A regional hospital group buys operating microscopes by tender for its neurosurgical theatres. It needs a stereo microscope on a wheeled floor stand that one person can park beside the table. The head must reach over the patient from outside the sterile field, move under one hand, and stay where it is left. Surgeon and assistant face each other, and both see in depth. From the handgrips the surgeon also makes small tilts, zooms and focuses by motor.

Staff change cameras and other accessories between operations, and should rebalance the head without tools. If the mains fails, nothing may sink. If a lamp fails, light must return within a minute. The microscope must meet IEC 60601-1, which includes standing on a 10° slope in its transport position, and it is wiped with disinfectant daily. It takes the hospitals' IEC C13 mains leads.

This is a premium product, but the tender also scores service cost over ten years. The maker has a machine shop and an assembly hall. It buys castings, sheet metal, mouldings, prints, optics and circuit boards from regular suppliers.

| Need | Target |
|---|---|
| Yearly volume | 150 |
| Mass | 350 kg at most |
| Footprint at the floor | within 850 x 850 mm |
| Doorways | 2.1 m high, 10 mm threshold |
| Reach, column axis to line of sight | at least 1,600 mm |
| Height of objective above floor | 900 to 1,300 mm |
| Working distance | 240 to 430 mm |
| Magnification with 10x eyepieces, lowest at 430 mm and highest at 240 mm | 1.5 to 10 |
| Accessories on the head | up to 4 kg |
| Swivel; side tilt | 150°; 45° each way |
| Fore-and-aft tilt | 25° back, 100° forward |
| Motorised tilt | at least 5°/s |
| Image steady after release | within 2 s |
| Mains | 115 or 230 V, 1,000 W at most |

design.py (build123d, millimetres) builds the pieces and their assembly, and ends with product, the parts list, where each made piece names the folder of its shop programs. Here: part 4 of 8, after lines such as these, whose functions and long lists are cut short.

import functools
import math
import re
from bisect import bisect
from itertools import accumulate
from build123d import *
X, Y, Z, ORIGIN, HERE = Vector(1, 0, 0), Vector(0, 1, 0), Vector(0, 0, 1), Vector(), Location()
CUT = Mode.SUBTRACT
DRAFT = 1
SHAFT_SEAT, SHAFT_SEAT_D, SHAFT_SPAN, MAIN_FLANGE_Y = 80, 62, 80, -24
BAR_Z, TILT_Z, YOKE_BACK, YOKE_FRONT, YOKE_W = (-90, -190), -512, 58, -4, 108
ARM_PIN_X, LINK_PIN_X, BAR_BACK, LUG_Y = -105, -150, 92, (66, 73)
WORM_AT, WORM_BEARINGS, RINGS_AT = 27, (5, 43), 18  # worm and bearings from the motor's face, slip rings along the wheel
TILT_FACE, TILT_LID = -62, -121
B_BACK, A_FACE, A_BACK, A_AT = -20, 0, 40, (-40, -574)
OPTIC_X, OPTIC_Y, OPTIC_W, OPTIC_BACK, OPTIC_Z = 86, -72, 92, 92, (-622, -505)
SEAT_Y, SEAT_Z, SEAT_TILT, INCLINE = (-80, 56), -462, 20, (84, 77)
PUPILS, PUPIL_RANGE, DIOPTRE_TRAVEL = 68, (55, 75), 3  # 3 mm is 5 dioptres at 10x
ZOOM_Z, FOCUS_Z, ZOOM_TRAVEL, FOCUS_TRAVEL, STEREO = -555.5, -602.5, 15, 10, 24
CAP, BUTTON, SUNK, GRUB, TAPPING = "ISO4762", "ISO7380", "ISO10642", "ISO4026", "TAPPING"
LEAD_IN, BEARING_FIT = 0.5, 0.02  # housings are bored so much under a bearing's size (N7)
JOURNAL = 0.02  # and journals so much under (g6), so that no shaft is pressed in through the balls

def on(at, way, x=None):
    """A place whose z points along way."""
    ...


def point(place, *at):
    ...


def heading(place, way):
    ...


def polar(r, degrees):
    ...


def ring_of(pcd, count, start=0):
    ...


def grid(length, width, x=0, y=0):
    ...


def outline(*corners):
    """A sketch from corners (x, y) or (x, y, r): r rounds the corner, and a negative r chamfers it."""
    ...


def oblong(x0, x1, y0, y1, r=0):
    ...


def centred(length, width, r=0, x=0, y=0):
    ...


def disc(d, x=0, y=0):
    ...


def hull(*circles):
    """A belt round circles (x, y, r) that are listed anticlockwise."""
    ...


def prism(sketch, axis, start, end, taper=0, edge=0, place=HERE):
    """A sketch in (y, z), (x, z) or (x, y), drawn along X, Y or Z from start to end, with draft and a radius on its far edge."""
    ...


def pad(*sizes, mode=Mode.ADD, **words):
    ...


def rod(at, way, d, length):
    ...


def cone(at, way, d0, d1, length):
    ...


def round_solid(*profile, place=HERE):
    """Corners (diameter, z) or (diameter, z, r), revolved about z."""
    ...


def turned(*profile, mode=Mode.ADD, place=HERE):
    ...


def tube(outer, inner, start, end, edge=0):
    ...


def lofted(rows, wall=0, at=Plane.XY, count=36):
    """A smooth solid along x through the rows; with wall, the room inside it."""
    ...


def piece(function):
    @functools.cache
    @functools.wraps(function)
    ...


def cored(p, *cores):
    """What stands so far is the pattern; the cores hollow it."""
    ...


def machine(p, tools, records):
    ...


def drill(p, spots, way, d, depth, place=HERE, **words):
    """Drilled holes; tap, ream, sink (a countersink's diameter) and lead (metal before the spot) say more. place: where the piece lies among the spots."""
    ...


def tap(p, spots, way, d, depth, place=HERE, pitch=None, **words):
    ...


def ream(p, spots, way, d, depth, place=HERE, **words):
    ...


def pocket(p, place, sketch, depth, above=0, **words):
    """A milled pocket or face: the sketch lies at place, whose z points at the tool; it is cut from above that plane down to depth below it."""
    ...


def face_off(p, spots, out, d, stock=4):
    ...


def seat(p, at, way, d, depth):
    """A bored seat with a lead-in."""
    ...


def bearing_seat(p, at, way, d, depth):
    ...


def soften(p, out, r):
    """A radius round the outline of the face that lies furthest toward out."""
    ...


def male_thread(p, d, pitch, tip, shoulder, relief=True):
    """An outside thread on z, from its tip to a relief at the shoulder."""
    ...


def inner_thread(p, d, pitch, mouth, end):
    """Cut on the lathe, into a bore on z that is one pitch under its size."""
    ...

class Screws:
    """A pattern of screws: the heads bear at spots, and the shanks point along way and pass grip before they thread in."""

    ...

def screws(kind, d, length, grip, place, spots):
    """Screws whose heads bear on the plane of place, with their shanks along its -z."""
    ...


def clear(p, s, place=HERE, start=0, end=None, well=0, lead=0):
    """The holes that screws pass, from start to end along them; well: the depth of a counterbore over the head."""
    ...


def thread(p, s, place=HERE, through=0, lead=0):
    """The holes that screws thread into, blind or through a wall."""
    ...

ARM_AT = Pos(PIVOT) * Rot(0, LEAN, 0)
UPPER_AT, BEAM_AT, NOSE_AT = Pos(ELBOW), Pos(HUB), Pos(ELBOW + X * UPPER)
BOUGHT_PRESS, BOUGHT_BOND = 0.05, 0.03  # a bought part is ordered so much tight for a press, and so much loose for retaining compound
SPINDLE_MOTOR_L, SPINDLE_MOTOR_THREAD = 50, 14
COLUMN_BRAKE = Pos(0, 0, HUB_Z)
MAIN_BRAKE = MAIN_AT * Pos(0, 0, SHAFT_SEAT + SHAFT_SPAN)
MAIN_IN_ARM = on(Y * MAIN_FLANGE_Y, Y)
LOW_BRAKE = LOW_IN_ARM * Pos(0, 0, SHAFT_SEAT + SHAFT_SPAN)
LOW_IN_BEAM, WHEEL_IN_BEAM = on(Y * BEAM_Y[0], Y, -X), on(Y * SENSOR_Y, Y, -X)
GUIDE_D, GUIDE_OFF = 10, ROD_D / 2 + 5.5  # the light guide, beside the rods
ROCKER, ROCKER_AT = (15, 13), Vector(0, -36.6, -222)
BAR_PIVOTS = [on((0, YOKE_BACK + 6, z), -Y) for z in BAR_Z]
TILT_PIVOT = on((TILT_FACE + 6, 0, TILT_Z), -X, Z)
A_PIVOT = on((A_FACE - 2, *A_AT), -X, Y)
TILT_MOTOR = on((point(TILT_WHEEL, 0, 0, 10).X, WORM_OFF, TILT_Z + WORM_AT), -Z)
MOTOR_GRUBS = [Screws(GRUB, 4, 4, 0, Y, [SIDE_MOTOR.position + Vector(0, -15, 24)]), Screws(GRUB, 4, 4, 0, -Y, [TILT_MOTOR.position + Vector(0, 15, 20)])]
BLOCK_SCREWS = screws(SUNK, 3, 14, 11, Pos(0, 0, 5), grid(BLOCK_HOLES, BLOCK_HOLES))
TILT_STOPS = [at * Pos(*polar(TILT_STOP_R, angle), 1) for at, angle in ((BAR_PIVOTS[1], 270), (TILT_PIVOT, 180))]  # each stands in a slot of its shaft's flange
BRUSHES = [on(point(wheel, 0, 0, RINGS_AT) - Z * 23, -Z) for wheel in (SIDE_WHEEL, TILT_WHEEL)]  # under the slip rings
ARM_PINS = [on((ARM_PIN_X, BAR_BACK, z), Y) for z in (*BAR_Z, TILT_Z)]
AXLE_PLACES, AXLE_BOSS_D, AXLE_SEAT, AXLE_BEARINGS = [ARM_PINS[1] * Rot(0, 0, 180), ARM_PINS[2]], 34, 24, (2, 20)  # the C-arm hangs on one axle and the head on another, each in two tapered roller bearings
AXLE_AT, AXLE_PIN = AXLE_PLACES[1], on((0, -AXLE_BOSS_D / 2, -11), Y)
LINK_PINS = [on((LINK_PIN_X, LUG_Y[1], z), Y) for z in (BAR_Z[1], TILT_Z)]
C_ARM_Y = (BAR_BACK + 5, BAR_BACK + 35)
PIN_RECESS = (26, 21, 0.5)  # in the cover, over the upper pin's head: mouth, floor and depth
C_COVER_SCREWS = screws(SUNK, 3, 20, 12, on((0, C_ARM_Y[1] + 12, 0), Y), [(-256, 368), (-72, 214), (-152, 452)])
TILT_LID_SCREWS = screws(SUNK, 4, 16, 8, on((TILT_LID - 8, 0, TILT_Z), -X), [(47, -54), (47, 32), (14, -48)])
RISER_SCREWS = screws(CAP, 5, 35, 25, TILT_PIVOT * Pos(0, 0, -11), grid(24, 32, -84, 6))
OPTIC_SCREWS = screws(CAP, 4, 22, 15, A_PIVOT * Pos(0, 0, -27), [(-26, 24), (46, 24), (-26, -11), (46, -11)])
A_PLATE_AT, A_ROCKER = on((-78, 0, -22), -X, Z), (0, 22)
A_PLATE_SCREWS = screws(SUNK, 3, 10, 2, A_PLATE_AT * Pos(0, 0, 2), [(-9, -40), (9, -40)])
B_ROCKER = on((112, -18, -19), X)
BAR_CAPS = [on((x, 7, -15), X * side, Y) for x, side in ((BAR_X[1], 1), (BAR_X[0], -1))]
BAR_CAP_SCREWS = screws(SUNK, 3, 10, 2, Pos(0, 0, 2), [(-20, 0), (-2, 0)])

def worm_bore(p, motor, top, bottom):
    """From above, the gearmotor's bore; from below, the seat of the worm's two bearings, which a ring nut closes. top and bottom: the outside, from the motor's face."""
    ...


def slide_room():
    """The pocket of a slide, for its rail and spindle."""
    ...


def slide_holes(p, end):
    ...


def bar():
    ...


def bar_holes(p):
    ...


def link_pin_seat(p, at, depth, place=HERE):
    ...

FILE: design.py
@piece
def make_upper_bar():
    with BuildPart() as p:
        bar()
        bar_holes(p)
        thread(p, BAR_CAP_SCREWS, BAR_CAPS[1].inverse())
        tap(p, [ARM_PINS[0].position], -Y, 10, 19, BAR_PIVOTS[0])
    return p.part


@piece
def make_lower_bar():
    with BuildPart() as p:
        bar()
        pad(outline((-130, -20), (-130, 34), (-133, 34), (LINK_PIN_X - 15, 12, 12), (LINK_PIN_X - 15, -20, 14)), Z, -2, -9)
        pad(disc(20, LINK_PIN_X), Z, -2, 3)
        bar_holes(p)
        axle = BAR_PIVOTS[1].inverse() * AXLE_PLACES[0]
        seat(p, axle.position, Z, 20, AXLE_SEAT + 0.5)
        ream(p, [point(axle * AXLE_PIN, 0, 0, -3)], heading(axle * AXLE_PIN, Z), 6, AXLE_BOSS_D + 4)
        link_pin_seat(p, LINK_PINS[0], 12, BAR_PIVOTS[1])
    return p.part


@piece
def make_bar_cap():
    with BuildPart() as p:
        pad(centred(52, 26, 2), Z, 0, 2)
        clear(p, BAR_CAP_SCREWS)
    return p.part


@piece
def make_b_slide():
    with BuildPart() as p:
        pad(oblong(-121, 88, -41, 41, 4), Z, -2, TILT_FACE + 6 - B_BACK)
        slide_room()
        slide_holes(p, 88)
        clear(p, RISER_SCREWS, TILT_PIVOT, well=9)
    return p.part


@piece
def make_slide_cap():
    """It covers the B slide's motor."""
    with BuildPart() as p:
        pad(oblong(-41, 41, -36, -2, 4), X, 88, 112, edge=3)
        pad(oblong(-37, 37, -33, -5, 2), X, 88, 109.5, mode=CUT)
        add(rod((100, 41, -14), -Y, 6, 6), mode=CUT)
        pad(centred(*ROCKER), Z, 0, -3, place=B_ROCKER, mode=CUT)
    return p.part


@piece
def make_slide_riser():
    with BuildPart() as p:
        pad(oblong(-22, 72, -20, 42, 4), Z, 0, A_FACE - 2 - B_BACK)
        thread(p, RISER_SCREWS, A_PIVOT)
        clear(p, BLOCK_SCREWS, end=5, well=13)
    return p.part


@piece
def make_a_slide():
    with BuildPart() as p:
        pad(oblong(-78, 112, -53, 40, 4), Z, -2, A_FACE - 2 - A_BACK)
        slide_room()
        pad(centred(26, 16, 4.2, -78, A_ROCKER[1]), Z, A_FACE - 2 - A_BACK, -13, mode=CUT)
        pad(outline((-28, -48, 5.2), (106, -48, 5.2), (106, 10, 5.2), (62, 10, 5.2), (62, -21, 4), (-28, -21, 5.2)), Z, A_FACE - 2 - A_BACK, -8, mode=CUT)  # toward the optical body
        pad(oblong(-16, 36, -17, 34, 5.2), Z, A_FACE - 2 - A_BACK, -33, mode=CUT)
        slide_holes(p, 112)
        clear(p, OPTIC_SCREWS, A_PIVOT, well=25)
        thread(p, A_PLATE_SCREWS)
        drill(p, [(-65, A_ROCKER[1], -18)], X, 4, 9)
    return p.part


@piece
def make_a_slide_plate():
    with BuildPart() as p:
        pad(oblong(-19, 19, -49, 36, 2) - centred(*ROCKER, 0.3, *A_ROCKER), Z, 0, 2)
        clear(p, A_PLATE_SCREWS, A_PLATE_AT)
    return p.part


def c_arm_side():
    return outline((-85, -68, 16), (-125, -68, 16), (-125, -140, 24), (-205, -148, 50), (-270, -208, 50), (-270, -378, 40), (-196, -436, 40), (-123, -539, 27), (-78, -539, 27), (-78, -485, 20), (-198, -368, 50),
                   (-198, -230, 36), (-58, -230, 14), (-58, -156, 14), (-85, -140, 14))


@piece
def make_c_arm():
    with BuildPart() as p:
        pad(c_arm_side(), Y, C_ARM_Y[1], C_ARM_Y[0], taper=DRAFT, edge=5)
        add([cone(point(at, 0, 0, 12), -Y, 52, 51.4, 12) for at in AXLE_PLACES])
        channel = outline((-134, -160, 10), (-200, -162, 44), (-258, -214, 40), (-258, -352, 8), (-240, -384, 8), (-172, -436, 8), (-156, -424, 8), (-210, -372, 60), (-210, -218, 44), (-134, -218, 10))
        cored(p, prism(channel, Y, C_ARM_Y[1], C_ARM_Y[0] + 5, 2, 3).fuse(prism(channel, Y, C_ARM_Y[1], C_ARM_Y[1] + 20, 3)))
        top = ARM_PINS[0].position
        bearing_seat(p, top + Y * 5, Y, 28, 8)
        bearing_seat(p, top + Y * 35, -Y, 28, 8)
        pocket(p, on(top + Y * 27, Y), disc(24), 14.5)
        for at in AXLE_PLACES:
            near, far = point(at, 0, 0, AXLE_BEARINGS[0]), point(at, 0, 0, AXLE_BEARINGS[1] + 15)
            face_off(p, [near], -Y, 56, 2.5)
            bearing_seat(p, near, Y, 42, 15)
            bearing_seat(p, far, -Y, 42, 15)
            pocket(p, on(far - Y * 15, Y), disc(36), 3.5)
        thread(p, C_COVER_SCREWS)
    return p.part


@piece
def make_c_arm_cover():
    inner = outline((-88, -71, 13), (-122, -71, 13), (-122, -143, 27), (-204, -151, 47), (-267, -209, 47), (-267, -376, 37), (-194, -434, 43), (-121.5, -536, 24), (-81, -536, 24), (-81, -486, 17), (-201, -369, 53),
                    (-201, -227, 39), (-61, -227, 11), (-61, -158, 11), (-88, -142, 17))
    with BuildPart() as p:
        pad(c_arm_side(), Y, C_ARM_Y[1], C_ARM_Y[1] + 12, DRAFT, 5)
        add([rod((x, C_ARM_Y[1] + 9, z), Y, 26, 4) for x, z in ((-150, -188), (-186, -410))], mode=CUT)
        add([round_solid((0, 0), (7.2, 0), (4.2, 1.5), (3.9, 12), (0, 12), place=on(at, -Y)) for at in C_COVER_SCREWS.spots], mode=CUT)
        recess = cone(point(ARM_PINS[0], 0, 0, C_ARM_Y[1] + 9 - BAR_BACK), Y, *PIN_RECESS)
        cored(p, prism(inner, Y, C_ARM_Y[1], C_ARM_Y[1] + 9, DRAFT, 2).cut(*(cone(at, -Y, 8.2, 7.6, 12) for at in C_COVER_SCREWS.spots)).fuse(recess))
    return p.part


@piece
def make_tilt_link():
    x, top = LINK_PIN_X, BAR_Z[1]
    with BuildPart() as p:
        pad(outline((x + 15, top + 15, 14.5), (-205, top + 15, 40), (-253, -228, 40), (-253, -334, 30), (x - 5.5, TILT_Z - 20.5, 14.5), (x + 20.5, TILT_Z - 5.5, 14.5), (-218, -326, 12), (-218, -236, 12), (-176, top - 15, 30),
                    (x + 15, top - 15, 14.5)), Y, LUG_Y[1] + 1, LUG_Y[1] + 16)
        pad(outline((-172, -180, 4), (-203, -180, 34), (-248, -230, 34), (-248, -333, 26), (-176, -484, 4), (-159, -472, 4), (-223, -327, 16), (-223, -234, 16), (-180, -199, 4)), Y, LUG_Y[1] + 16, LUG_Y[1] + 5, mode=CUT)
        soften(p, -Y, 1)
        for at in LINK_PINS:
            bearing_seat(p, at.position + Y * 16, -Y, 22, 13)
            drill(p, [at.position + Y * 3], -Y, 18, 3)
    return p.part


@piece
def make_link_spacer():
    with BuildPart() as p:
        tube(12, 8.1, 0, 3, 0.2)
    return p.part


@piece
def make_head_axle():
    """Pressed into the tilt housing or the lower bar, up to its collar, and cross-pinned; a locknut sets its bearings."""
    end = AXLE_BEARINGS[1] + 15 + 8
    with BuildPart() as p:
        turned((0, -AXLE_SEAT), (20.04, -AXLE_SEAT, -1), (20.04, 0), (30, 0, -0.3), (30, AXLE_BEARINGS[0], -0.3), (20 - JOURNAL, AXLE_BEARINGS[0]), (20 - JOURNAL, end, -0.8), (0, end))
        male_thread(p, 20, 1, end, end - 11)
        ream(p, [point(AXLE_PIN, 0, 0, AXLE_BOSS_D / 2 - 10)], heading(AXLE_PIN, Z), 6, 22)
    return p.part


def tilt_side():
    return hull((0, TILT_Z, 43), (50, TILT_Z - 35, 8), (50, TILT_Z + 58, 8), (24, TILT_Z + 58, 8))


@piece
def make_tilt_housing():
    with BuildPart() as p:
        pad(tilt_side(), X, TILT_LID - 1, TILT_FACE)
        pad(outline((TILT_FACE, TILT_Z - 22), (TILT_FACE, TILT_Z + 22), (ARM_PIN_X, TILT_Z + 22), (LINK_PIN_X - 15, TILT_Z + 13.5, 13), (LINK_PIN_X - 15, TILT_Z - 13.5, 13), (ARM_PIN_X, TILT_Z - 22)), Y, 58.5, LUG_Y[1])
        pad(oblong(50, 60, TILT_Z - 22, TILT_Z + 22), X, TILT_LID + 1, TILT_FACE)
        add(rod((ARM_PIN_X, 60, TILT_Z), Y, AXLE_BOSS_D, BAR_BACK + 1 - 60))
        cored(p, rod((TILT_LID - 2, 0, TILT_Z), X, 74, TILT_FACE - 10 - TILT_LID + 2))
        pocket(p, on((TILT_LID, 0, TILT_Z), -X), oblong(-56, 58.2, -78, 56, 6), 0, 2)
        seat(p, Vector(TILT_LID, 0, TILT_Z), X, 76, 4)
        bearing_seat(p, Vector(TILT_FACE, 0, TILT_Z), -X, 32, 7)
        pocket(p, on((TILT_FACE - 7, 0, TILT_Z), X), disc(28), 3.5)
        face_off(p, [AXLE_AT.position], Y, AXLE_BOSS_D + 6, 2)
        worm_bore(p, TILT_MOTOR, 66 - WORM_AT, 44 + WORM_AT)
        thread(p, MOTOR_GRUBS[1], lead=5.5)
        thread(p, TILT_LID_SCREWS)
        ream(p, [point(TILT_STOPS[1], 0, 0, 5)], -X, 8, 11.5)
        ream(p, [point(BRUSHES[1], 0, 0, 20)], Z, 6 + BOUGHT_BOND, 8)
        seat(p, AXLE_AT.position, -Y, 20, AXLE_SEAT + 1)
        ream(p, [(AXLE_AT * AXLE_PIN).position], heading(AXLE_AT * AXLE_PIN, Z), 6, AXLE_BOSS_D + 2)
        link_pin_seat(p, LINK_PINS[1], 14.5)
    return p.part


@piece
def make_tilt_lid():
    with BuildPart() as p:
        pad(tilt_side(), X, TILT_LID, TILT_LID - 8)
        pad(disc(75.96, 0, TILT_Z) - disc(66, 0, TILT_Z), X, TILT_LID, TILT_LID + 3)
        soften(p, -X, 2)
        bearing_seat(p, Vector(TILT_LID - 8, 0, TILT_Z), X, 32, 7)
        pocket(p, on((TILT_LID - 1, 0, TILT_Z), -X), disc(28), 1.5)
        clear(p, TILT_LID_SCREWS)
    return p.part


# ================================================================ Optical head

OPTIC_AT = Pos(OPTIC_X, OPTIC_Y, 0)  # its z is the optical axis
FLOOR_SCREWS = screws(SUNK, 4, 16, 10, on((OPTIC_X, OPTIC_Y, OPTIC_Z[0] - 10), -Z), [(-36, -152), (36, -152), (-38, -44), (38, -44)])
ROOF_SCREWS = screws(SUNK, 4, 16, 9, Pos(OPTIC_X, OPTIC_Y, OPTIC_Z[1] + 9), [(-36, 152), (36, 152), (-38, 44), (38, 44)])
# From the field up: a diverging objective (f -123) and a sliding focus lens (f 129) make the light parallel, for working distances of 210 to 480.
# Each eye then has a zoom of 0.43 to 2.6, an erecting prism and a path through the splitter, all in parallel light. Each binocular has its own tube lenses (f 170): 1.2 to 12.6 times at 10x.
GUIDES, GUIDE_L, CHANNELS = [(-26, 27), (26, 27)], 130, (-STEREO / 2, STEREO / 2)
LENS_DRIVES, LENS_SPINDLE_L = [on((13, 66, OPTIC_Z[1] - 48), -Z), on((13, 44, OPTIC_Z[0] + 42), Z)], 68  # focus hangs from the roof, zoom stands on the floor
LENS_BUSH_L, CLIP_Z, CARRIER_Z, CARRIER_PLATE = 19, 5.65, 5.6, 4  # each carrier runs on two ball bushings, between their circlips; from its middle to a clip, and to its face
SHELF_Z, SHELF_EARS = (-586.3, -569.45), (FOCUS_Z + FOCUS_TRAVEL + LENS_BUSH_L / 2, ZOOM_Z - ZOOM_TRAVEL - LENS_BUSH_L / 2)  # the ears stop both carriers
# The zoom has four lenses. The variator lies u, and the compensator v, below one plane, and the image stays sharp while u v is the square of their focal length.
# A lever with two slots square to each other keeps that product exactly, in place of a cam barrel
ZOOM_F, FRONT_F, REAR_F, ZOOM_D, FRONT_D, ZOOM_THICK = 16, 72, 16.5, 10, 15, (4, 2.5, 3.5, 2.5)
ZOOM_FOCUS = SHELF_Z[1] - ZOOM_THICK[0] / 2 + FRONT_F  # the front and the rear lens share it
ZOOM_U = ZOOM_FOCUS - ZOOM_F - (ZOOM_Z + CARRIER_Z - ZOOM_THICK[1] / 2)
ZOOM_V, COMPENSATOR_DROP = ZOOM_F ** 2 / ZOOM_U, 6.6  # its lenses lie so far under the middle of its carrier
COMPENSATOR_Z, REAR_LENS_Z = ZOOM_FOCUS - ZOOM_F - ZOOM_V + COMPENSATOR_DROP, ZOOM_FOCUS - REAR_F - ZOOM_THICK[3] / 2
LEVER_PIVOT, LEVER_ARMS, LEVER_THICK, PIN_D = on((-14.8, -19, -520.8), -Y), (ZOOM_F ** 2 / 10, 10), 3.9, 4  # the pins run so far to either side of the pivot
ZOOM_PINS = [LEVER_PIVOT * Pos(LEVER_ARMS[0], -ZOOM_U, 0), LEVER_PIVOT * Pos(-LEVER_ARMS[1], -ZOOM_V, 0)]
ZOOM_STOP, ZOOM_SPRING_Z = Pos(0, GUIDES[0][1], ZOOM_Z + ZOOM_TRAVEL + CARRIER_Z), COMPENSATOR_Z - 3.6  # a pin from the roof; a spring round it takes the play out of both slots
ERECTOR_D, ERECTOR_Z = 20, (OPTIC_Z[1] - 5, OPTIC_Z[1] + 9)

OBJECTIVE_AT, OBJECTIVE_THREAD, OBJECTIVE_LIP, OBJECTIVE_THICK = Pos(0, 0, OPTIC_Z[0] - 10), (58, 0.75), -14.5, 8  # the lens lies on a lip, under a threaded ring
SPLITTER_Z, SPLITTER_W, SPLITTER_STEP = (-488, -472), 40, sum(SEAT_Y) - 2 * OPTIC_Y
SPLITTER_SCREWS = screws(CAP, 4, 45, 38, Pos(OPTIC_X, OPTIC_Y, OPTIC_Z[1] + 47), grid(56, 20, 0, 68))
SEATS = [Pos(OPTIC_X, y, SEAT_Z) * Rot(0, 0, turn) * Rot(SEAT_TILT, 0, 0) for y, turn in zip(SEAT_Y, (0, 180))]
SEAT_SCREWS = screws(SUNK, 4, 16, 8, Pos(0, 0, 8), [(-35, 0), (35, 0)])
DOVETAIL_D, UNDERCUT, RING_OFF = 54, 2.5, 2.6  # the ring lies off centre by the way that the thumb screw pushes the cone under its lip
RING_AT, THUMB_AT = Pos(0, RING_OFF, 0), on((0, DOVETAIL_D / 2 + 22.1, 4), Y)
DOVETAIL_SCREWS = screws(SUNK, 4, 16, 7, on(Z, -Z), [(0, -18), (0, 14)])
# Each beam goes up through the dovetail, over to the first hinge by the base prism, out along that hinge through the tube lens, across the cheek in a Porro prism,
# back in along the second hinge, up through the half's hollow pivot, and over to the eyepiece by a rhomboid.
# A gear on each hinge keeps the cheeks at half the angle of the eyepieces, so that neither image turns as the binocular is inclined.
HINGE, CHEEK_SPAN, CHEEK_R, HUB_HALF, HUB_R = Vector(0, -26, 38), 26, 19.5, 30, (13, 12.5)  # base and body: half their width, and their radii round the hinges
CHEEK_X, HINGE_D, HINGE_SHAFT_D, HINGE_SEAT = (33.5, 42.5, 60), 22, 18, 6  # a cheek's inner face, its floor and its outer face
GEAR_X, GEAR_W, GEAR_MODULE, GEAR_BACKLASH = 30.25, 3, 1, 0.06
GEAR_TEETH = CHEEK_SPAN // GEAR_MODULE
LIGHT_D, ROD_PRISM_D, PRISM_STEP, RUN_Z, TUBE_LENS_X = 14, 16, 36, 20, 18.5
beam_y = lambda z: (OPTIC_Y - SEAT_Y[0]) / math.cos(math.radians(SEAT_TILT)) + z * math.tan(math.radians(SEAT_TILT))  # where the upright beam crosses a tilted seat
BRIDGE_Z, BRIDGE_W = (10, 20), 29
SWING_X, SWING_D, HALF_Z, HALF_H, HALF_FLOOR = 17, 22, BRIDGE_Z[1] + 5.5, 33, 5
swing_of = lambda pupils: math.degrees(math.asin((SWING_X - pupils / 2) / PRISM_STEP))
SWINGS = [Pos(side * SWING_X, 0, HALF_Z) for side in (-1, 1)]
HALVES = [at * Rot(0, 0, -side * swing_of(PUPILS)) for at, side in zip(SWINGS, (-1, 1))]
EYEPIECE_AT, EYEPIECE_END, EYEPIECE_IN = Pos(0, -PRISM_STEP, HALF_H), 24, 15
DIOPTRE_PITCH, DIOPTRE_THREAD = 1.5, 18  # M24; ten turns take the ring off, for cleaning
DIOPTRE_TICKS, TICK_D, TICK_DEPTH, TICK_L = 10, 1.5, 0.3, 4  # a quarter dioptre each
EYEPIECE_GRUB = Screws(GRUB, 3, 10, 0, Y, [point(EYEPIECE_AT, 0, -25, -8)])
HALF_SCREWS = screws(SUNK, 3, 12, HALF_FLOOR, on(-Z * HALF_FLOOR, -Z), [(-15, 18), (15, 18)])
PUPIL_OFF, PUPIL_UP, PUPIL_END, PUPIL_POST_Y = -7, 20, 76, 10  # the spindle: off the pivots, over the halves, and half its length
PUPIL_AT = Pos(0, PUPIL_OFF, HALF_Z + HALF_H + PUPIL_UP)
nut_x = lambda pupils: SWING_X + PUPIL_OFF * math.tan(math.radians(swing_of(pupils)))
# A clad rod takes the light from the guide to a condenser, and a 45 degree prism sends it down through focus lens and objective, between the two lines of sight.
LIGHT_PORT, LIGHT_TUBE, LIGHT_ROD = on((-2, OPTIC_BACK - OPTIC_Y, -579.5), Y), 136, (5, 130)  # between the travels of the two lens carriers
LIGHT_PRISM, CONDENSER_Y, SHELF_END = 12, 24, 34
LIGHT_PRISM_AT = Pos(LIGHT_PORT.position.X, CONDENSER_Y - 2 - LIGHT_PRISM / 2, LIGHT_PORT.position.Z)
PORT_SCREWS = screws(BUTTON, 3, 16, 12, Pos(0, 0, 12), [(-11.5, 0), (11.5, 0)])
PORT_GRUB = Screws(GRUB, 4, 10, 0, -Y, [(0, 15, 7)])
OPTIC_BUSH = on((0, OPTIC_BACK - OPTIC_Y, -552), Y)
ROOF_THUMB_AT = on((0, -OPTIC_W / 2 - 1, OPTIC_Z[1] + 4.5), -Y)
OBJECTIVE_GRUB = Screws(GRUB, 3, 16, 0, Y, [(0, -47, OPTIC_Z[0] - 5.5)])
SEAM_Z = -562
# Two knobs turn the focus and zoom spindles by hand, through mitre gears, also without current; they lie in line with the spindles
KNOB_GEARS = [on((at.position.X, at.position.Y, z), X) for at, z in zip(LENS_DRIVES, (-568, -524))]
KNOB_OUT, KNOB_BUSH_D = OPTIC_W / 2 - LENS_DRIVES[0].position.X, 13
SIDE_KNOBS = [*(at * Pos(0, 0, KNOB_OUT) for at in KNOB_GEARS), on((OPTIC_W / 2, 29, -608), X)]  # the third sets the light
KNOB_AT, KNOB_GRUB = Pos(0, 0, 1.6), Screws(GRUB, 3, 6, 0, -X, [(9, 0, 5)])  # the knob on its shaft, and its set screw
CLAMPS = [on((TILT_LID - 8, 0, TILT_Z), -X, Z), on((OPTIC_X + OPTIC_W / 2 + 1, 62, -540), X, -Z)]
GROOVE, GROOVE_DEPTH = 6.6, 1.45  # each clamping stud stands in a groove, so that a slack lever lets nothing fall
LEVER_GRUB_AT = on((0, GROOVE_DEPTH - 9.95, 18), -Y)
GRIP_SWING, GRIP_OFF, GRIP_SLOPE, ELBOW_GROOVES = 40, 38, 41, (-6, 57)
ELBOWS = [on(point(at, 0, 0, 24), heading(at, Z), Vector(0, *polar(1, -GRIP_SWING))) for at in CLAMPS]
GRIP_WAY = Vector(0, *polar(1, 180 + GRIP_SLOPE))
GRIPS = [Plane(point(at, GRIP_OFF, 0, ELBOW_GROOVES[1]), x_dir=GRIP_WAY, z_dir=Vector(0, *polar(1, 90 + GRIP_SLOPE))).location for at in ELBOWS]
COLLARS = [on(grip.position, heading(elbow, Z), -GRIP_WAY) for grip, elbow in zip(GRIPS, ELBOWS)]
COLLAR_D, COLLAR_LEVER_AT, SWITCH_FLOOR = 25, on(X * (7.95 - GROOVE_DEPTH), X, -Z), 14
GRIP_BUTTON = Vector(72, 0, -4)
BUTTON_LEADS, LEAD_WAY_D = Vector(43, 0, SWITCH_FLOOR), 5  # the button's two leads leave the insert's underside here
LEAD_WAY = GRIP_BUTTON - BUTTON_LEADS
GRIP_ROWS = [(-30, -9, 9, -8, 10, 2.4), (-25, -16, 16, -17, 17, 2.8), (-12, -21, 21, -24, 22, 3.6), (10, -22, 22, -26, 23, 4), (40, -22, 22, -24, 21, 4), (56, -20, 20, -17, 19, 3.4), (72, -17, 17, -19, 17, 2.8),
             (88, -17, 17, -15, 19, 2.6), (104, -18, 18, -20, 20, 2.6), (120, -18, 18, -15, 21, 2.6), (136, -18, 18, -20, 20, 2.6), (150, -16, 16, -17, 17, 2.4), (159, -9, 9, -9, 9, 2.2)]


def optic_plan(inset):
    half = OPTIC_W / 2 - inset
    return outline((-half, -half, half - 0.01), (half, -half, half - 0.01), (half, OPTIC_BACK - OPTIC_Y - inset, 12 - inset), (-half, OPTIC_BACK - OPTIC_Y - inset, 12 - inset))


@piece
def make_optical_body():
    bottom, top = OPTIC_Z
    with BuildPart() as p:
        pad(optic_plan(0), Z, bottom - 1, top + 1)
        pad(disc(OPTIC_W - 1, 0, -1.1), Z, SEAM_Z, top + 1)
        ribs = [oblong(31, 52, 36, 75, 2), oblong(-52, -31, 37, 51, 5), oblong(-52, -35, -32, 90, 3), oblong(30, 52, 122, 170, 5), oblong(-52, -30, 146, 170, 5)]
        cored(p, prism((optic_plan(4) - ribs).face(), Z, bottom - 2, top + 2))
        pocket(p, Pos(0, 0, top), oblong(-56, 56, -56, 176, 10), 0, 2)
        pocket(p, on(Z * bottom, -Z), oblong(-56, 56, -176, 56, 10), 0, 2)
        for s in (FLOOR_SCREWS, ROOF_SCREWS):
            thread(p, s, OPTIC_AT)
        thread(p, OPTIC_SCREWS, OPTIC_AT, through=15)
        tap(p, [CLAMPS[1].position - X], -X, 12, 20, OPTIC_AT)
        ream(p, [at.position for at in SIDE_KNOBS[:2]], -X, KNOB_BUSH_D, 17)
        drill(p, [SIDE_KNOBS[2].position], -X, 6.1, 5)
        pocket(p, on((0, 2 - OPTIC_W / 2, bottom + 14), -Y), outline((-13, 5, 2.2), (-7, -5, 6), (7, -5, 6), (13, 5, 2.2)), 0, 3)
        drill(p, [OPTIC_BUSH.position], -Y, 16, 6)
        drill(p, [LIGHT_PORT.position], -Y, 14.5, 6)
        thread(p, PORT_SCREWS, LIGHT_PORT.inverse())
    return p.part


@piece
def make_light_port():
    """It clamps the light guide's ferrule, and carries the tube that takes the light to the prism over the objective."""
    with BuildPart() as p:
        turned((0, -12), (14, -12, -0.5), (14, 0), (32, 0, -0.3), (32, 12, -1), (0, 12))
        ream(p, [Z * 12], -Z, GUIDE_D + 0.03, 26)
        clear(p, PORT_SCREWS)
        thread(p, PORT_GRUB, lead=1)
    return p.part


@piece
def make_light_tube():
    with BuildPart() as p:
        tube(10, LIGHT_ROD[0], 2 - LIGHT_TUBE, 2)
    return p.part


@piece
def make_optic_floor():
    top = OPTIC_Z[0]
    with BuildPart() as p:
        pad(optic_plan(-1.5), Z, top - 10, top)
        soften(p, -Z, 2)
        seat(p, Z * (top - 10), Z, 62, 10.5)
        seat(p, Vector(*tuple(LENS_DRIVES[1].position)[:2], top), -Z, 15 + BOUGHT_BOND, top - point(LENS_DRIVES[1], 0, 0, -SPINDLE_MOTOR_L).Z)
        thread(p, OBJECTIVE_GRUB, lead=0.5)
        ream(p, [(x, y, top) for x, y in GUIDES], -Z, 6 + BOUGHT_BOND, 6)
        clear(p, FLOOR_SCREWS, OPTIC_AT)
    return p.part


@piece
def make_optic_roof():
    """The guides, the focus drive and the zoom lever hang from it; it holds the zoom's rear lenses and the erecting prisms."""
    bottom, top, motor, pivot = OPTIC_Z[1], ERECTOR_Z[1], point(LENS_DRIVES[0], 0, 0, 12 - SPINDLE_MOTOR_L), LEVER_PIVOT.position
    lug = oblong(pivot.X - 5, pivot.X + 5, pivot.Y, -11, 2)
    with BuildPart() as p:
        pad(optic_plan(2), Z, bottom, top)
        pad(outline((-24, 12, 8), (-24, pivot.Y, 3), (pivot.X + 5, pivot.Y, 2), (pivot.X + 5, -12, 4.2), (24, -12, 8), (24, 12, 8)), Z, REAR_LENS_Z, bottom)
        pad(lug, Z, pivot.Z - 5, REAR_LENS_Z)
        pad(disc(21, motor.X, motor.Y), Z, motor.Z, bottom)
        for x in CHANNELS:
            seat(p, Vector(x, 0, top), -Z, ERECTOR_D + 0.1, top - ERECTOR_Z[0])
            seat(p, Vector(x, 0, REAR_LENS_Z), Z, ZOOM_D + 0.1, ZOOM_THICK[3])
            drill(p, [(x, 0, REAR_LENS_Z + ZOOM_THICK[3])], Z, ZOOM_D - 1, 6)
        seat(p, motor, Z, 15 + BOUGHT_BOND, 12)
        for x, y in GUIDES:
            pocket(p, on((x, y, bottom), -Z), disc(14), 1.5)
            ream(p, [(x, y, top)], -Z, 6 - BEARING_FIT, 9)
        ream(p, [(0, ZOOM_STOP.position.Y, bottom)], Z, PIN_D, ZOOM_STOP.position.Z + 36.1 - bottom)
        tap(p, [pivot], Y, 4, 9.6)
        clear(p, ROOF_SCREWS, OPTIC_AT)
        thread(p, SPLITTER_SCREWS, OPTIC_AT, through=9)
        tap(p, [point(ROOF_THUMB_AT, 0, 0, -3)], Y, 4, 24)
    return p.part


def carrier_holes(p, drive=None):
    """For the two ball bushings, and for the drive's nut."""
    ream(p, [(*at, CARRIER_Z) for at in GUIDES], -Z, 12 + BOUGHT_BOND, 14)
    if drive:
        tap(p, [(drive.position.X, drive.position.Y, CARRIER_Z)], -Z, 10, 13, pitch=1)


def zoom_seats(p, top, d, depth):
    for x in CHANNELS:
        seat(p, Vector(x, 0, top), -Z, d + 0.1, depth)


@piece
def make_focus_carrier():
    side = [(32, -32, 30), (32, 14, 6), (34, 19, 6), (34, 35, 7)]
    with BuildPart() as p:
        pad(outline(*side, (3, 35, 4), (3, 57, 6), (22, 57, 8), (22, 75, 8), (-10, 75, 14), (-10, 35, 4), *((-x, *rest) for x, *rest in side[::-1])), Z, -CARRIER_Z, CARRIER_Z)
        carrier_holes(p, LENS_DRIVES[0])
        seat(p, Z * CARRIER_Z, -Z, 52.1, 9)
        pocket(p, Pos(0, 0, CARRIER_Z - 9), disc(48), 2.7)
    return p.part


@piece
def make_lens_shelf():
    """It is bonded to both guides, and holds the zoom's front lenses, the condenser and the light's prism."""
    (bottom, top), light = SHELF_Z, LIGHT_PRISM_AT.position
    tail = [(light.X + 7.5, 16.5, 2.6), (light.X + 7.5, SHELF_END, 1), (light.X - 7.5, SHELF_END, 1), (light.X - 7.5, 16.5, 2.6)]
    with BuildPart() as p:
        pad(outline((-23, -10, 8), (23, -10, 8), (23, 16.5, 2), *tail, (-23, 16.5, 2)), Z, bottom, top)
        pad(outline((-23, 0), (23, 0), (23, 8, 6), (33, 22, 6), (33, SHELF_END, 6), (-33, SHELF_END, 6), (-33, 22, 6), (-23, 8, 6)), Z, *SHELF_EARS)
        zoom_seats(p, top, FRONT_D, ZOOM_THICK[0])
        drill(p, [(x, 0, top - ZOOM_THICK[0]) for x in CHANNELS], -Z, FRONT_D - 1.5, top - bottom - 3)
        pocket(p, Pos(light.X, light.Y, top), centred(LIGHT_PRISM + 0.1, LIGHT_PRISM + 5.2, 2.6), top - bottom + 0.5)
        ream(p, [(*at, SHELF_EARS[1]) for at in GUIDES], -Z, 6 + BOUGHT_BOND, 5)
        drill(p, [(light.X, SHELF_END, light.Z)], -Y, 10.1, SHELF_END - CONDENSER_Y + 1)
    return p.part


@piece
def make_zoom_carrier():
    """It carries the variators, and drives the lever by a pin."""
    pin, nut = ZOOM_PINS[0].position - Z * ZOOM_Z, LENS_DRIVES[1].position
    with BuildPart() as p:
        pad(outline((-19.5, -8, 6), (pin.X - 4, -8, 3.2), (pin.X - 4, pin.Y, 1), (pin.X + 4, pin.Y, 1), (19.5, -4, 6), (19.5, 9, 6), (34, 19, 8), (34, 30, 8), (nut.X + 4.5, nut.Y + 8, 7.9),
                    (nut.X - 8, nut.Y + 8, 7.9), (nut.X - 8, 35, 3.2), (-34, 35, 8), (-34, 19, 8), (-19.5, 9, 6)), Z, CARRIER_Z - CARRIER_PLATE, CARRIER_Z)
        for boss in (disc(15.2, *GUIDES[0]), hull((*GUIDES[1], 7.7), (nut.X, nut.Y, 7))):
            pad(boss, Z, -CARRIER_Z, CARRIER_Z - CARRIER_PLATE)
        pad(oblong(pin.X - 4, pin.X + 4, pin.Y, -11.5, 1), Z, -CARRIER_Z, CARRIER_Z - CARRIER_PLATE)
        carrier_holes(p, LENS_DRIVES[1])
        zoom_seats(p, CARRIER_Z, ZOOM_D, ZOOM_THICK[1])
        drill(p, [(x, 0, CARRIER_Z - ZOOM_THICK[1]) for x in CHANNELS], -Z, ZOOM_D - 1, 2)
        ream(p, [pin], Y, PIN_D, 9)
    return p.part


@piece
def make_compensator_carrier():
    pin, top = ZOOM_PINS[1].position - Z * COMPENSATOR_Z, ZOOM_THICK[2] / 2 - COMPENSATOR_DROP
    with BuildPart() as p:
        pad(oblong(-34, 34, 13, 35, 2), Z, -CARRIER_Z, CARRIER_Z)
        pad(outline((pin.X - 4, pin.Y, 1), (pin.X + 4, pin.Y, 1), (pin.X + 4, -7.2, 3.2), (19.5, -7.2, 6), (19.5, 13, 3.2), (28, 13), (28, 17, 1), (-34, 17, 1), (-34, 8, 6), (pin.X - 4, -4, 6)), Z, top - 4.5, top)
        pad(oblong(pin.X - 4, pin.X + 4, pin.Y, -11.5, 1), Z, pin.Z - 4, top - 4.5)
        carrier_holes(p)
        zoom_seats(p, top, ZOOM_D, ZOOM_THICK[2])
        drill(p, [(x, 0, top - ZOOM_THICK[2]) for x in CHANNELS], -Z, ZOOM_D - 1, 1.5)
        pocket(p, Pos(0, ZOOM_STOP.position.Y, CARRIER_Z), disc(8), CARRIER_Z + COMPENSATOR_Z - ZOOM_SPRING_Z)
        drill(p, [(0, ZOOM_STOP.position.Y, ZOOM_SPRING_Z - COMPENSATOR_Z)], -Z, PIN_D + 0.5, 3)
        ream(p, [pin], Y, PIN_D, 9)
    return p.part


@piece
def make_zoom_lever():
    """The variator's pin runs in the slot along x, and the compensator's in the slot along -y."""
    ends = [ZOOM_U - ZOOM_TRAVEL, ZOOM_U + ZOOM_TRAVEL]
    (a0, a1), (b1, b0) = [math.hypot(LEVER_ARMS[0], u) for u in ends], [math.hypot(LEVER_ARMS[1], ZOOM_F ** 2 / u) for u in ends]
    wide, half, over = PIN_D + 0.04, 4.5, 0.3
    with BuildPart() as p:
        pad(outline((-half - 1, half + 1, half + 1), (-half - 1, -b1 - over - half, half), (half, -b1 - over - half, half), (half, -half, 3), (a1 + over + half, -half, half - 0.01), (a1 + over + half, half, half - 0.01),
                    (2 * half, half + 1, 20)), Z, 0, LEVER_THICK)
        for slot in (centred(a1 - a0 + 2 * over + wide, wide, wide / 2, (a0 + a1) / 2), centred(wide, b1 - b0 + 2 * over + wide, wide / 2, 0, -(b0 + b1) / 2)):
            pocket(p, Pos(0, 0, LEVER_THICK), slot, LEVER_THICK + 0.5)
        ream(p, [Z * LEVER_THICK], -Z, 5.03, LEVER_THICK + 2)
    return p.part


@piece
def make_zoom_spring():
    with BuildPart() as p:
        tube(6.5, 5.5, 0, round(OPTIC_Z[1] - ZOOM_SPRING_Z, 2))
    return p.part


@piece
def make_light_prism():
    """The light enters along -y, and leaves along -z."""
    half = LIGHT_PRISM / 2
    with BuildPart() as p:
        pad(outline((half, half), (-half, -half), (half, -half)), X, -half, half)
    return p.part


@piece
def make_objective_barrel():
    d, pitch = OBJECTIVE_THREAD
    with BuildPart() as p:
        turned((d - pitch, 9, -0.3), (62.04, 9, -0.5), (62.04, 0), (72, 0), (72, -4), (76, -5), (76, -17, -1.5), (56, -17), (52, OBJECTIVE_LIP - 0.5), (52, OBJECTIVE_LIP), (d - pitch, OBJECTIVE_LIP))
        inner_thread(p, d, pitch, 9, OBJECTIVE_LIP + OBJECTIVE_THICK - 1.5)
    return p.part


@piece
def make_splitter():
    bottom, half = OPTIC_Z[1] + 9, SPLITTER_W / 2 + 1
    rims = [tuple(point(at, 0, y, 0))[1:] for at, y in ((SEATS[0], -40), (SEATS[0], 42), (SEATS[1], 42), (SEATS[1], -40))]
    with BuildPart() as p:
        pad(outline((rims[0][0] + 4, bottom, 3), (rims[3][0] - 4, bottom, 3), (*rims[3], 2), (*rims[2], 2), (*rims[1], 2), (*rims[0], 2)), X, OPTIC_X - 43, OPTIC_X + 43)
        pocket(p, on((OPTIC_X, OPTIC_Y, bottom), -Z), (oblong(-half, half, -146, 18, 4) + [oblong(-39, 39, y, y + long, 5) for y, long in ((-116, 28), (-48, 44))]).face(), SPLITTER_Z[1] - bottom)
        clear(p, SPLITTER_SCREWS, well=12)
        drill(p, [point(OPTIC_AT, x, y, SPLITTER_Z[1]) for x in CHANNELS for y in (0, SPLITTER_STEP)], Z, LIGHT_D, 17)
        for at in SEATS:
            thread(p, SEAT_SCREWS, at.inverse())
    return p.part


@piece
def make_splitter_prism():
    """A rhomboid: its half-silvered first face sends half of both beams back, and its second face sends them up to the assistant."""
    (low, high), half = SPLITTER_Z, (SPLITTER_Z[1] - SPLITTER_Z[0]) / 2
    with BuildPart() as p:
        pad(outline((-half, low), (SPLITTER_STEP - half, low), (SPLITTER_STEP + half, high), (half, high)), X, -SPLITTER_W / 2, SPLITTER_W / 2)
    return p.part


@piece
def make_splitter_wedge():
    """Cemented to that first face, it passes the other half straight up to the surgeon."""
    (low, high), half = SPLITTER_Z, (SPLITTER_Z[1] - SPLITTER_Z[0]) / 2
    with BuildPart() as p:
        pad(outline((-half, low), (half, high), (-half, high)), X, -SPLITTER_W / 2, SPLITTER_W / 2)
    return p.part


@piece
def make_dovetail_ring():
    bore = lambda z: DOVETAIL_D + 2 * RING_OFF - 2 * UNDERCUT * (z - 1) / 7
    with BuildPart() as p:
        turned((bore(0), 0), (82, 0, -0.5), (82, 8, -1), (bore(7), 8), (bore(7), 7))
        clear(p, SEAT_SCREWS, RING_AT)
        tap(p, [(0, 41, 4)], -Y, 4, 14.5)
    return p.part


@piece
def make_dovetail():
    """One side lies under the ring's lip; on the other, the thumb screw's tip stands in a dimple, which clocks it."""
    with BuildPart() as p:
        turned((0, 1), (DOVETAIL_D, 1), (DOVETAIL_D - 2 * UNDERCUT, 8), (0, 8))
        drill(p, [(x, round(beam_y(4.5)), 1) for x in CHANNELS], Z, LIGHT_D + 1, 7.5)
        clear(p, DOVETAIL_SCREWS)
        drill(p, [point(THUMB_AT, 0, 0, -23.2)], -Y, 4.1, 1.5, lead=1)
    return p.part


def hinge_bores(p, at):
    """Along x: for the rod prisms, and at each end for a hinge's shaft."""
    drill(p, [at + X * HUB_HALF], -X, ROD_PRISM_D + 0.25, 2 * HUB_HALF + 2)
    for side in (-1, 1):
        seat(p, at + X * side * HUB_HALF, -X * side, HINGE_SHAFT_D, HINGE_SEAT)


@piece
def make_binocular_base():
    y, z, r, roof = HINGE.Y, HINGE.Z, HUB_R[0], RUN_Z + LIGHT_D / 2
    with BuildPart() as p:
        pad(outline((y - r, 8, 2), (30, 8, 2), (30, roof + 3.5, 8), (y + r, roof + 3.5, 7.2), (y + r, z + r, r - 0.01), (y - r, z + r, r - 0.01)), X, -HUB_HALF, HUB_HALF)
        hinge_bores(p, HINGE)
        for x in CHANNELS:
            pocket(p, on((x, 0, 8), -Z), oblong(-LIGHT_D / 2 - 0.5, LIGHT_D / 2 + 0.5, -25, 11 - y, 3.2), roof - 8)
        drill(p, [(x, y, roof) for x in CHANNELS], Z, LIGHT_D, z - roof - 2)
        thread(p, DOVETAIL_SCREWS)
    return p.part


@piece
def make_base_prism():
    """The upright beam enters square to its first face; a silvered face sends it toward the hinge, and a second face up, square to the seat."""
    half, tilt = LIGHT_D / 2, math.radians(SEAT_TILT)
    low, high, slant = RUN_Z - half, RUN_Z + half, half * math.tan(math.pi / 4 - tilt / 2)
    near = beam_y(low) - half / math.cos(tilt)
    with BuildPart() as p:
        pad(outline((near, low), (near + LIGHT_D * math.cos(tilt), low - LIGHT_D * math.sin(tilt)), (beam_y(RUN_Z) + slant, low), (beam_y(RUN_Z) - slant, high), (HINGE.Y - half, high), (HINGE.Y + half, low)), X, -half, half)
    return p.part


@piece
def make_rhomboid_prism():
    """The beam enters at the origin, and leaves one step toward -y."""
    half = LIGHT_D / 2
    with BuildPart() as p:
        pad(outline((half, 0), (-half, LIGHT_D), (-half - PRISM_STEP, LIGHT_D), (half - PRISM_STEP, 0)), X, -half, half)
    return p.part


@piece
def make_hinge_prism():
    """The beam enters along x through a flat, turns at the origin, and leaves along z; or the other way."""
    with BuildPart() as p:
        tube(ROD_PRISM_D, 0, -7, 6)
        pad(outline((-7, -7), (9, 9), (9, -8), (-9, -8), (-9, 8), (-7, 8)), Y, -9, 9, mode=CUT)
    return p.part


@piece
def make_cheek_prism():
    """The beam enters along z on the first hinge, runs along x, and returns on the second."""
    half, floor = LIGHT_D / 2, CHEEK_X[1]
    with BuildPart() as p:
        pad(outline((-half, floor), (CHEEK_SPAN + half, floor), (CHEEK_SPAN - half, floor + LIGHT_D), (half, floor + LIGHT_D)), Y, -half, half)
    return p.part


def cheek(inset):
    return hull((0, 0, CHEEK_R - inset), (CHEEK_SPAN, 0, CHEEK_R - inset))


@piece
def make_binocular_cheek():
    """It links the two hinges. Its z runs outward along the first, and its x to the second."""
    inner, floor, outer = CHEEK_X
    with BuildPart() as p:
        pad(cheek(0), Z, inner, outer)
        soften(p, Z, 2)
        pocket(p, Pos(0, 0, outer), cheek(3.5), 1.5)
        pocket(p, Pos(0, 0, outer - 1.5), centred(CHEEK_SPAN + LIGHT_D + 8, LIGHT_D + 0.1, 3.2, CHEEK_SPAN / 2), outer - 1.5 - floor)
        for x in (0, CHEEK_SPAN):
            seat(p, Vector(x, 0, inner), Z, HINGE_D, floor + 0.3 - inner)
    return p.part


@piece
def make_hinge_gear():
    """Involute, 20 degrees; a tooth stands on x."""
    pitch_r, pressure = GEAR_MODULE * GEAR_TEETH / 2, math.radians(20)
    base_r, root_r, tip_r = pitch_r * math.cos(pressure), pitch_r - 1.25 * GEAR_MODULE, pitch_r + GEAR_MODULE
    involute = lambda r: math.tan(math.acos(base_r / r)) - math.acos(base_r / r)
    half_gap = lambda r: math.degrees((math.pi * GEAR_MODULE / 2 + GEAR_BACKLASH) / (2 * pitch_r) + involute(max(r, base_r)) - involute(pitch_r))
    flank = lambda r, side: polar(r, 180 / GEAR_TEETH + side * half_gap(r))
    with BuildLine() as gap:
        for side in (-1, 1):
            Line(flank(root_r, side), flank(base_r, side))
            Spline(*(flank(base_r + (tip_r + 0.2 - base_r) * k / 4, side) for k in range(5)))
        for r in (root_r, tip_r + 0.2):
            Line(flank(r, -1), flank(r, 1))
    with BuildPart() as p:
        tube(2 * tip_r, HINGE_SHAFT_D, 0, GEAR_W)
        machine(p, [prism(Face(gap.wire()), Z, 0, GEAR_W, place=Rot(0, 0, 360 * k / GEAR_TEETH)) for k in range(GEAR_TEETH)], [])
    return p.part


@piece
def make_binocular_body():
    """The bridge on the second hinge, on which the halves swing."""
    (low, high), r = BRIDGE_Z, HUB_R[1]
    with BuildPart() as p:
        pad(hull((0, 0, r), (BRIDGE_W / 2 - 1, high - 1, 1), (1 - BRIDGE_W / 2, high - 1, 1)), X, -HUB_HALF, HUB_HALF)
        hinge_bores(p, ORIGIN)
        for at in SWINGS:
            seat(p, point(at, 0, 0, high - HALF_Z), -Z, SWING_D, high - low)
            drill(p, [point(at, 0, 0, low - HALF_Z)], -Z, LIGHT_D, low - 2)
        ream(p, [(0, PUPIL_POST_Y, high)], -Z, 6, 9)
    return p.part


def half_plan(inset):
    return hull((0, -PRISM_STEP, 26 - inset), (0, 0, SWING_X - 0.5 - inset))


@piece
def make_binocular_half():
    """It carries an eyepiece, and swings about the beam to set the pupil distance."""
    with BuildPart() as p:
        pad(half_plan(0), Z, 0, HALF_H)
        soften(p, Z, 2)
        pocket(p, on((0, -PRISM_STEP / 2, 0), -Z), centred(LIGHT_D + 1, PRISM_STEP + LIGHT_D + 8, 3.2), LIGHT_D + 0.1)
        seat(p, EYEPIECE_AT.position, -Z, 30, EYEPIECE_IN + 0.5)
        drill(p, [point(EYEPIECE_AT, 0, 0, -EYEPIECE_IN - 0.5)], -Z, LIGHT_D, 4)
        pocket(p, Pos(0, PUPIL_OFF - 1, HALF_H), centred(4.1, 8, 2.05), 5)
        thread(p, HALF_SCREWS)
        thread(p, EYEPIECE_GRUB, lead=1)
    return p.part


@piece
def make_half_floor():
    with BuildPart() as p:
        pad(half_plan(1), Z, -HALF_FLOOR, 0)
        seat(p, ORIGIN, -Z, 22, HALF_FLOOR + 0.5)
        clear(p, HALF_SCREWS)
    return p.part


@piece
def make_swing_barrel():
    with BuildPart() as p:
        tube(SWING_D + BOUGHT_PRESS, 18.05, BRIDGE_Z[0] - HALF_Z, BRIDGE_Z[1] - HALF_Z, 0.5)
    return p.part


@piece
def make_swing_shaft():
    low, high = (z - HALF_Z for z in BRIDGE_Z)
    with BuildPart() as p:
        turned((LIGHT_D, low + 0.5), (18, low + 0.5), (18, high + 0.05), (22 + BOUGHT_PRESS, high + 0.05), (22 + BOUGHT_PRESS, -0.2, -0.3), (LIGHT_D, -0.2))
    return p.part


@piece
def make_cheek_cover():
    with BuildPart() as p:
        pad(cheek(3.8), Z, CHEEK_X[2] - 1.5, CHEEK_X[2])
    return p.part


@piece
def make_hinge_barrel():
    inner, end, bore = CHEEK_X[0], CHEEK_X[1] - 0.2, HINGE_SHAFT_D + 0.05
    with BuildPart() as p:
        turned((bore, inner), (HINGE_D + BOUGHT_PRESS, inner), (HINGE_D + BOUGHT_PRESS, end, -0.3), (bore + 2, end), (bore + 2, end - 1.25), (bore, end - 1.25))
    return p.part


@piece
def make_hinge_shaft():
    start, inner, end, d = HUB_HALF - HINGE_SEAT, CHEEK_X[0] - 0.1, CHEEK_X[1] - 0.2, HINGE_SHAFT_D
    with BuildPart() as p:
        turned((LIGHT_D, start), (d + BOUGHT_PRESS, start, -0.3), (d + BOUGHT_PRESS, inner), (d, inner), (d, end - 1.2), (d + 2, end - 1.2), (d + 2, end), (LIGHT_D, end))
    return p.part


def ticks(p, count, z, way):
    """Engraved round the eyepiece's rim, by plunging a small mill beside it."""
    spots = [Vector(x, y, z) for x, y in ring_of(38 - 2 * TICK_DEPTH + TICK_D, count, 270)]
    machine(p, [rod(at, way, TICK_D, TICK_L) for at in spots], [dict(kind="ticks", spots=spots, way=way, d=TICK_D, depth=TICK_L)])


@piece
def make_eyepiece():
    with BuildPart() as p:
        turned((0, -EYEPIECE_IN), (29.97, -EYEPIECE_IN, -0.5), (29.97, 0), (35, 0), (35, 14), (38, 16), (38, EYEPIECE_END, -0.5), (0, EYEPIECE_END))
        tap(p, [Z * EYEPIECE_END], -Z, 24, DIOPTRE_THREAD + 2, pitch=DIOPTRE_PITCH)
        drill(p, [-Z * EYEPIECE_IN], Z, 22.5, EYEPIECE_IN + 2)
        ticks(p, 1, EYEPIECE_END, -Z)
    return p.part


@piece
def make_dioptre_ring():
    """It carries the eye lens and the eye cup, and is screwed in or out to suit the eye."""
    start = EYEPIECE_END + DIOPTRE_TRAVEL
    with BuildPart() as p:
        turned((19, start - DIOPTRE_THREAD), (24, start - DIOPTRE_THREAD, -1), (24, start), (38, start, -0.5), (38, start + 8), (40, start + 9), (40, 58), (42, 59), (42, 70, 1.5), (34, 70), (28, 60), (28, 48), (19, 48))
        male_thread(p, 24, DIOPTRE_PITCH, start - DIOPTRE_THREAD, start)
        ticks(p, DIOPTRE_TICKS, start, Z)
    return p.part


@piece
def make_pupil_support():
    """The middle bearing of the twin lead screw, on a post behind the halves; the spindle lies along x."""
    foot, post = BRIDGE_Z[1] - PUPIL_AT.position.Z, PUPIL_POST_Y - PUPIL_OFF
    with BuildPart() as p:
        pad(centred(12, 10, 1), Z, -7, 7)
        pad(oblong(-4, 4, 0, post + 4, 3), Z, -7, 1)
        add([rod((0, post, foot), Z, 6, -7 - foot), rod((0, post, foot), -Z, 6 + BOUGHT_PRESS, 8)])
        add([rod(-X * 6, X, 6.05, 12), rod(-X * 2.05, X, 8.1, 4.1)], mode=CUT)
    return p.part


@piece
def make_pupil_spindle():
    with BuildPart() as p:
        turned((0, -PUPIL_END), (6, -PUPIL_END, -0.4), (6, -2), (8, -2), (8, 2), (6, 2), (6, PUPIL_END, -0.4), (0, PUPIL_END))
    return p.part


@piece
def make_pupil_nut():
    """Its pin runs in the slot of a half, whose top keeps it from turning."""
    with BuildPart() as p:
        pad(centred(12, 10, 1), Z, 0.1 - PUPIL_UP, 7)
        add(rod(Z * (0.1 - PUPIL_UP), -Z, 4, 4.6))
        add(rod(-X * 6, X, 6.1, 12), mode=CUT)
    return p.part


@piece
def make_pupil_knob():
    with BuildPart() as p:
        turned((0, 0), (12, 0, -0.5), (12, 4), (24, 4, 2), (24, 16, 3), (0, 16))
        ream(p, [ORIGIN], Z, 5.97, 12)
    return p.part

@piece
def make_side_knob():
    with BuildPart() as p:
        turned((0, 0), (22, 0, -0.5), (22, 15, 2), (0, 15))
        ream(p, [ORIGIN], Z, 6.03, 11)
        thread(p, KNOB_GRUB, lead=2)
    return p.part


@piece
def make_knob_bush():
    """The knob's shaft runs in it; its bore in the body passes the mitre gear."""
    with BuildPart() as p:
        turned((0, 12.1 - KNOB_OUT), (KNOB_BUSH_D + 0.03, 12.1 - KNOB_OUT, -0.5), (KNOB_BUSH_D + 0.03, 0), (18, 0), (18, 1.5, -0.3), (0, 1.5))
        ream(p, [Z * 1.5], -Z, 6.03, KNOB_OUT - 9)
    return p.part


@piece
def make_grip_clamp():
    with BuildPart() as p:
        turned((20.02, 0, -0.3), (23.5, 0), (23.5, 1), (48, 1, -1), (48, 12), (44, 13), (44, 24, -1), (20.02, 24, -0.5))
        ream(p, [(0, 24, 6)], -Y, 5, 50)
        tap(p, [(0, -22, LEVER_GRUB_AT.position.Z)], Y, 6, 14, lead=1)
    return p.part


@piece
def make_grip_stud():
    with BuildPart() as p:
        turned((0, -13), (12, -13, -1), (12, -1), (23, -1), (23, 0), (20, 0), (20, 12, -0.8), (0, 12))
        male_thread(p, 12, 1.75, -13, -1)
        ream(p, [(0, 10, 6)], -Y, 5, 22)
    return p.part


@piece
def make_clamp_lever():
    """An adjustable handle whose M6 stud bears on a spigot of the elbow."""
    with BuildPart() as p:
        turned((0, 0), (6, 0, -0.6), (6, 16), (13, 16), (13, 36, 2), (0, 36))
        pad(outline((0, 25), (34, 33, 2), (34, 40, 2), (0, 34)), Y, -4, 4)
        male_thread(p, 6, 1, 0, 16, relief=False)
    return p.part


def grooved(d, z):
    """The corners of a spigot's groove, from below."""
    return [(d, z - GROOVE / 2), (d - 2 * GROOVE_DEPTH, z - GROOVE / 2), (d - 2 * GROOVE_DEPTH, z + GROOVE / 2), (d, z + GROOVE / 2)]


@piece
def make_grip_elbow():
    with BuildPart() as p:
        turned((0, -11.5), (19.9, -11.5, -0.8), *grooved(19.9, ELBOW_GROOVES[0]), (19.9, 0), (42, 0), (42, 32, 18), (0, 32))
        add(rod((0, 0, 16), X, 26, GRIP_OFF))
        turned((0, 0), (30, 0, 12), (30, 35), (15.9, 35), *grooved(15.9, ELBOW_GROOVES[1]), (15.9, 66, -0.8), (0, 66), place=Pos(GRIP_OFF, 0, 0))
    return p.part


@piece
def make_grip():
    """A rigid housing, bonded round a steel collar."""
    with BuildPart() as p:
        add(lofted(GRIP_ROWS, count=26))
        pad(centred(62, 30, 9, 18), Z, 30, SWITCH_FLOOR, mode=CUT)
        pad(centred(71, 39, 13.5, 18), Z, 26, 17, taper=30, mode=CUT)
        add([rod((0, -24, 0), Y, COLLAR_D + 0.3, 48), rod(-X * 32, X, 13.6, 24), rod((-32, 0, 13), X, 6, 24), rod(GRIP_BUTTON - Y * 24, Y, 8.2, 48)], mode=CUT)
        add(rod(GRIP_BUTTON, -LEAD_WAY, LEAD_WAY_D, LEAD_WAY.length + LEAD_WAY_D), mode=CUT)
    return p.part


@piece
def make_grip_button():
    """Its knob stands out on the grip's inner side; its far end is flush with the outer side."""
    with BuildPart() as p:
        turned((0, -17), (8, -17, -0.5), (8, 18), (5, 18), (5, 22), (10, 22), (10, 30, 1.5), (0, 30))
    return p.part


@piece
def make_grip_collar():
    """It turns on the elbow's spigot, and takes the thread of the grip's clamping lever."""
    with BuildPart() as p:
        tube(COLLAR_D, 0, -21.8, 21.8, 0.5)
        ream(p, [-Z * 21.8], Z, 16, 32)
        tap(p, [X * COLLAR_D / 2], -X, 6, 7)
    return p.part


@piece
def make_grip_switches():
    """A joystick for fine tilt, rockers for zoom and focus, and the two brake buttons."""
    with BuildPart() as p:
        pad(centred(61.6, 29.6, 9, 18), Z, SWITCH_FLOOR, 16)
        turned((0, 16), (12, 16), (4, 21), (4, 27), (8, 30), (7, 35), (0, 35), place=Pos(2, 0, 0))
        add([rod((x, y, 16), Z, 8, 12) for x, y in grid(14, 17, 31)])
    return p.part


# ================================================================ Places that repeat

SHAFTS = [ARM_AT * MAIN_IN_ARM, BEAM_AT * LOW_IN_BEAM]
SHAFT_BEARINGS = [at * Pos(0, 0, z) for at in SHAFTS for z in (SHAFT_SEAT, SHAFT_SEAT + SHAFT_SPAN - 16)]
LARGE_STATORS = [COLUMN_BRAKE, MAIN_BRAKE, ARM_AT * LOW_BRAKE]
LARGE_HUBS = [COLUMN_BRAKE, *(at * Pos(0, 0, SHAFT_SEAT + SHAFT_SPAN) for at in SHAFTS)]
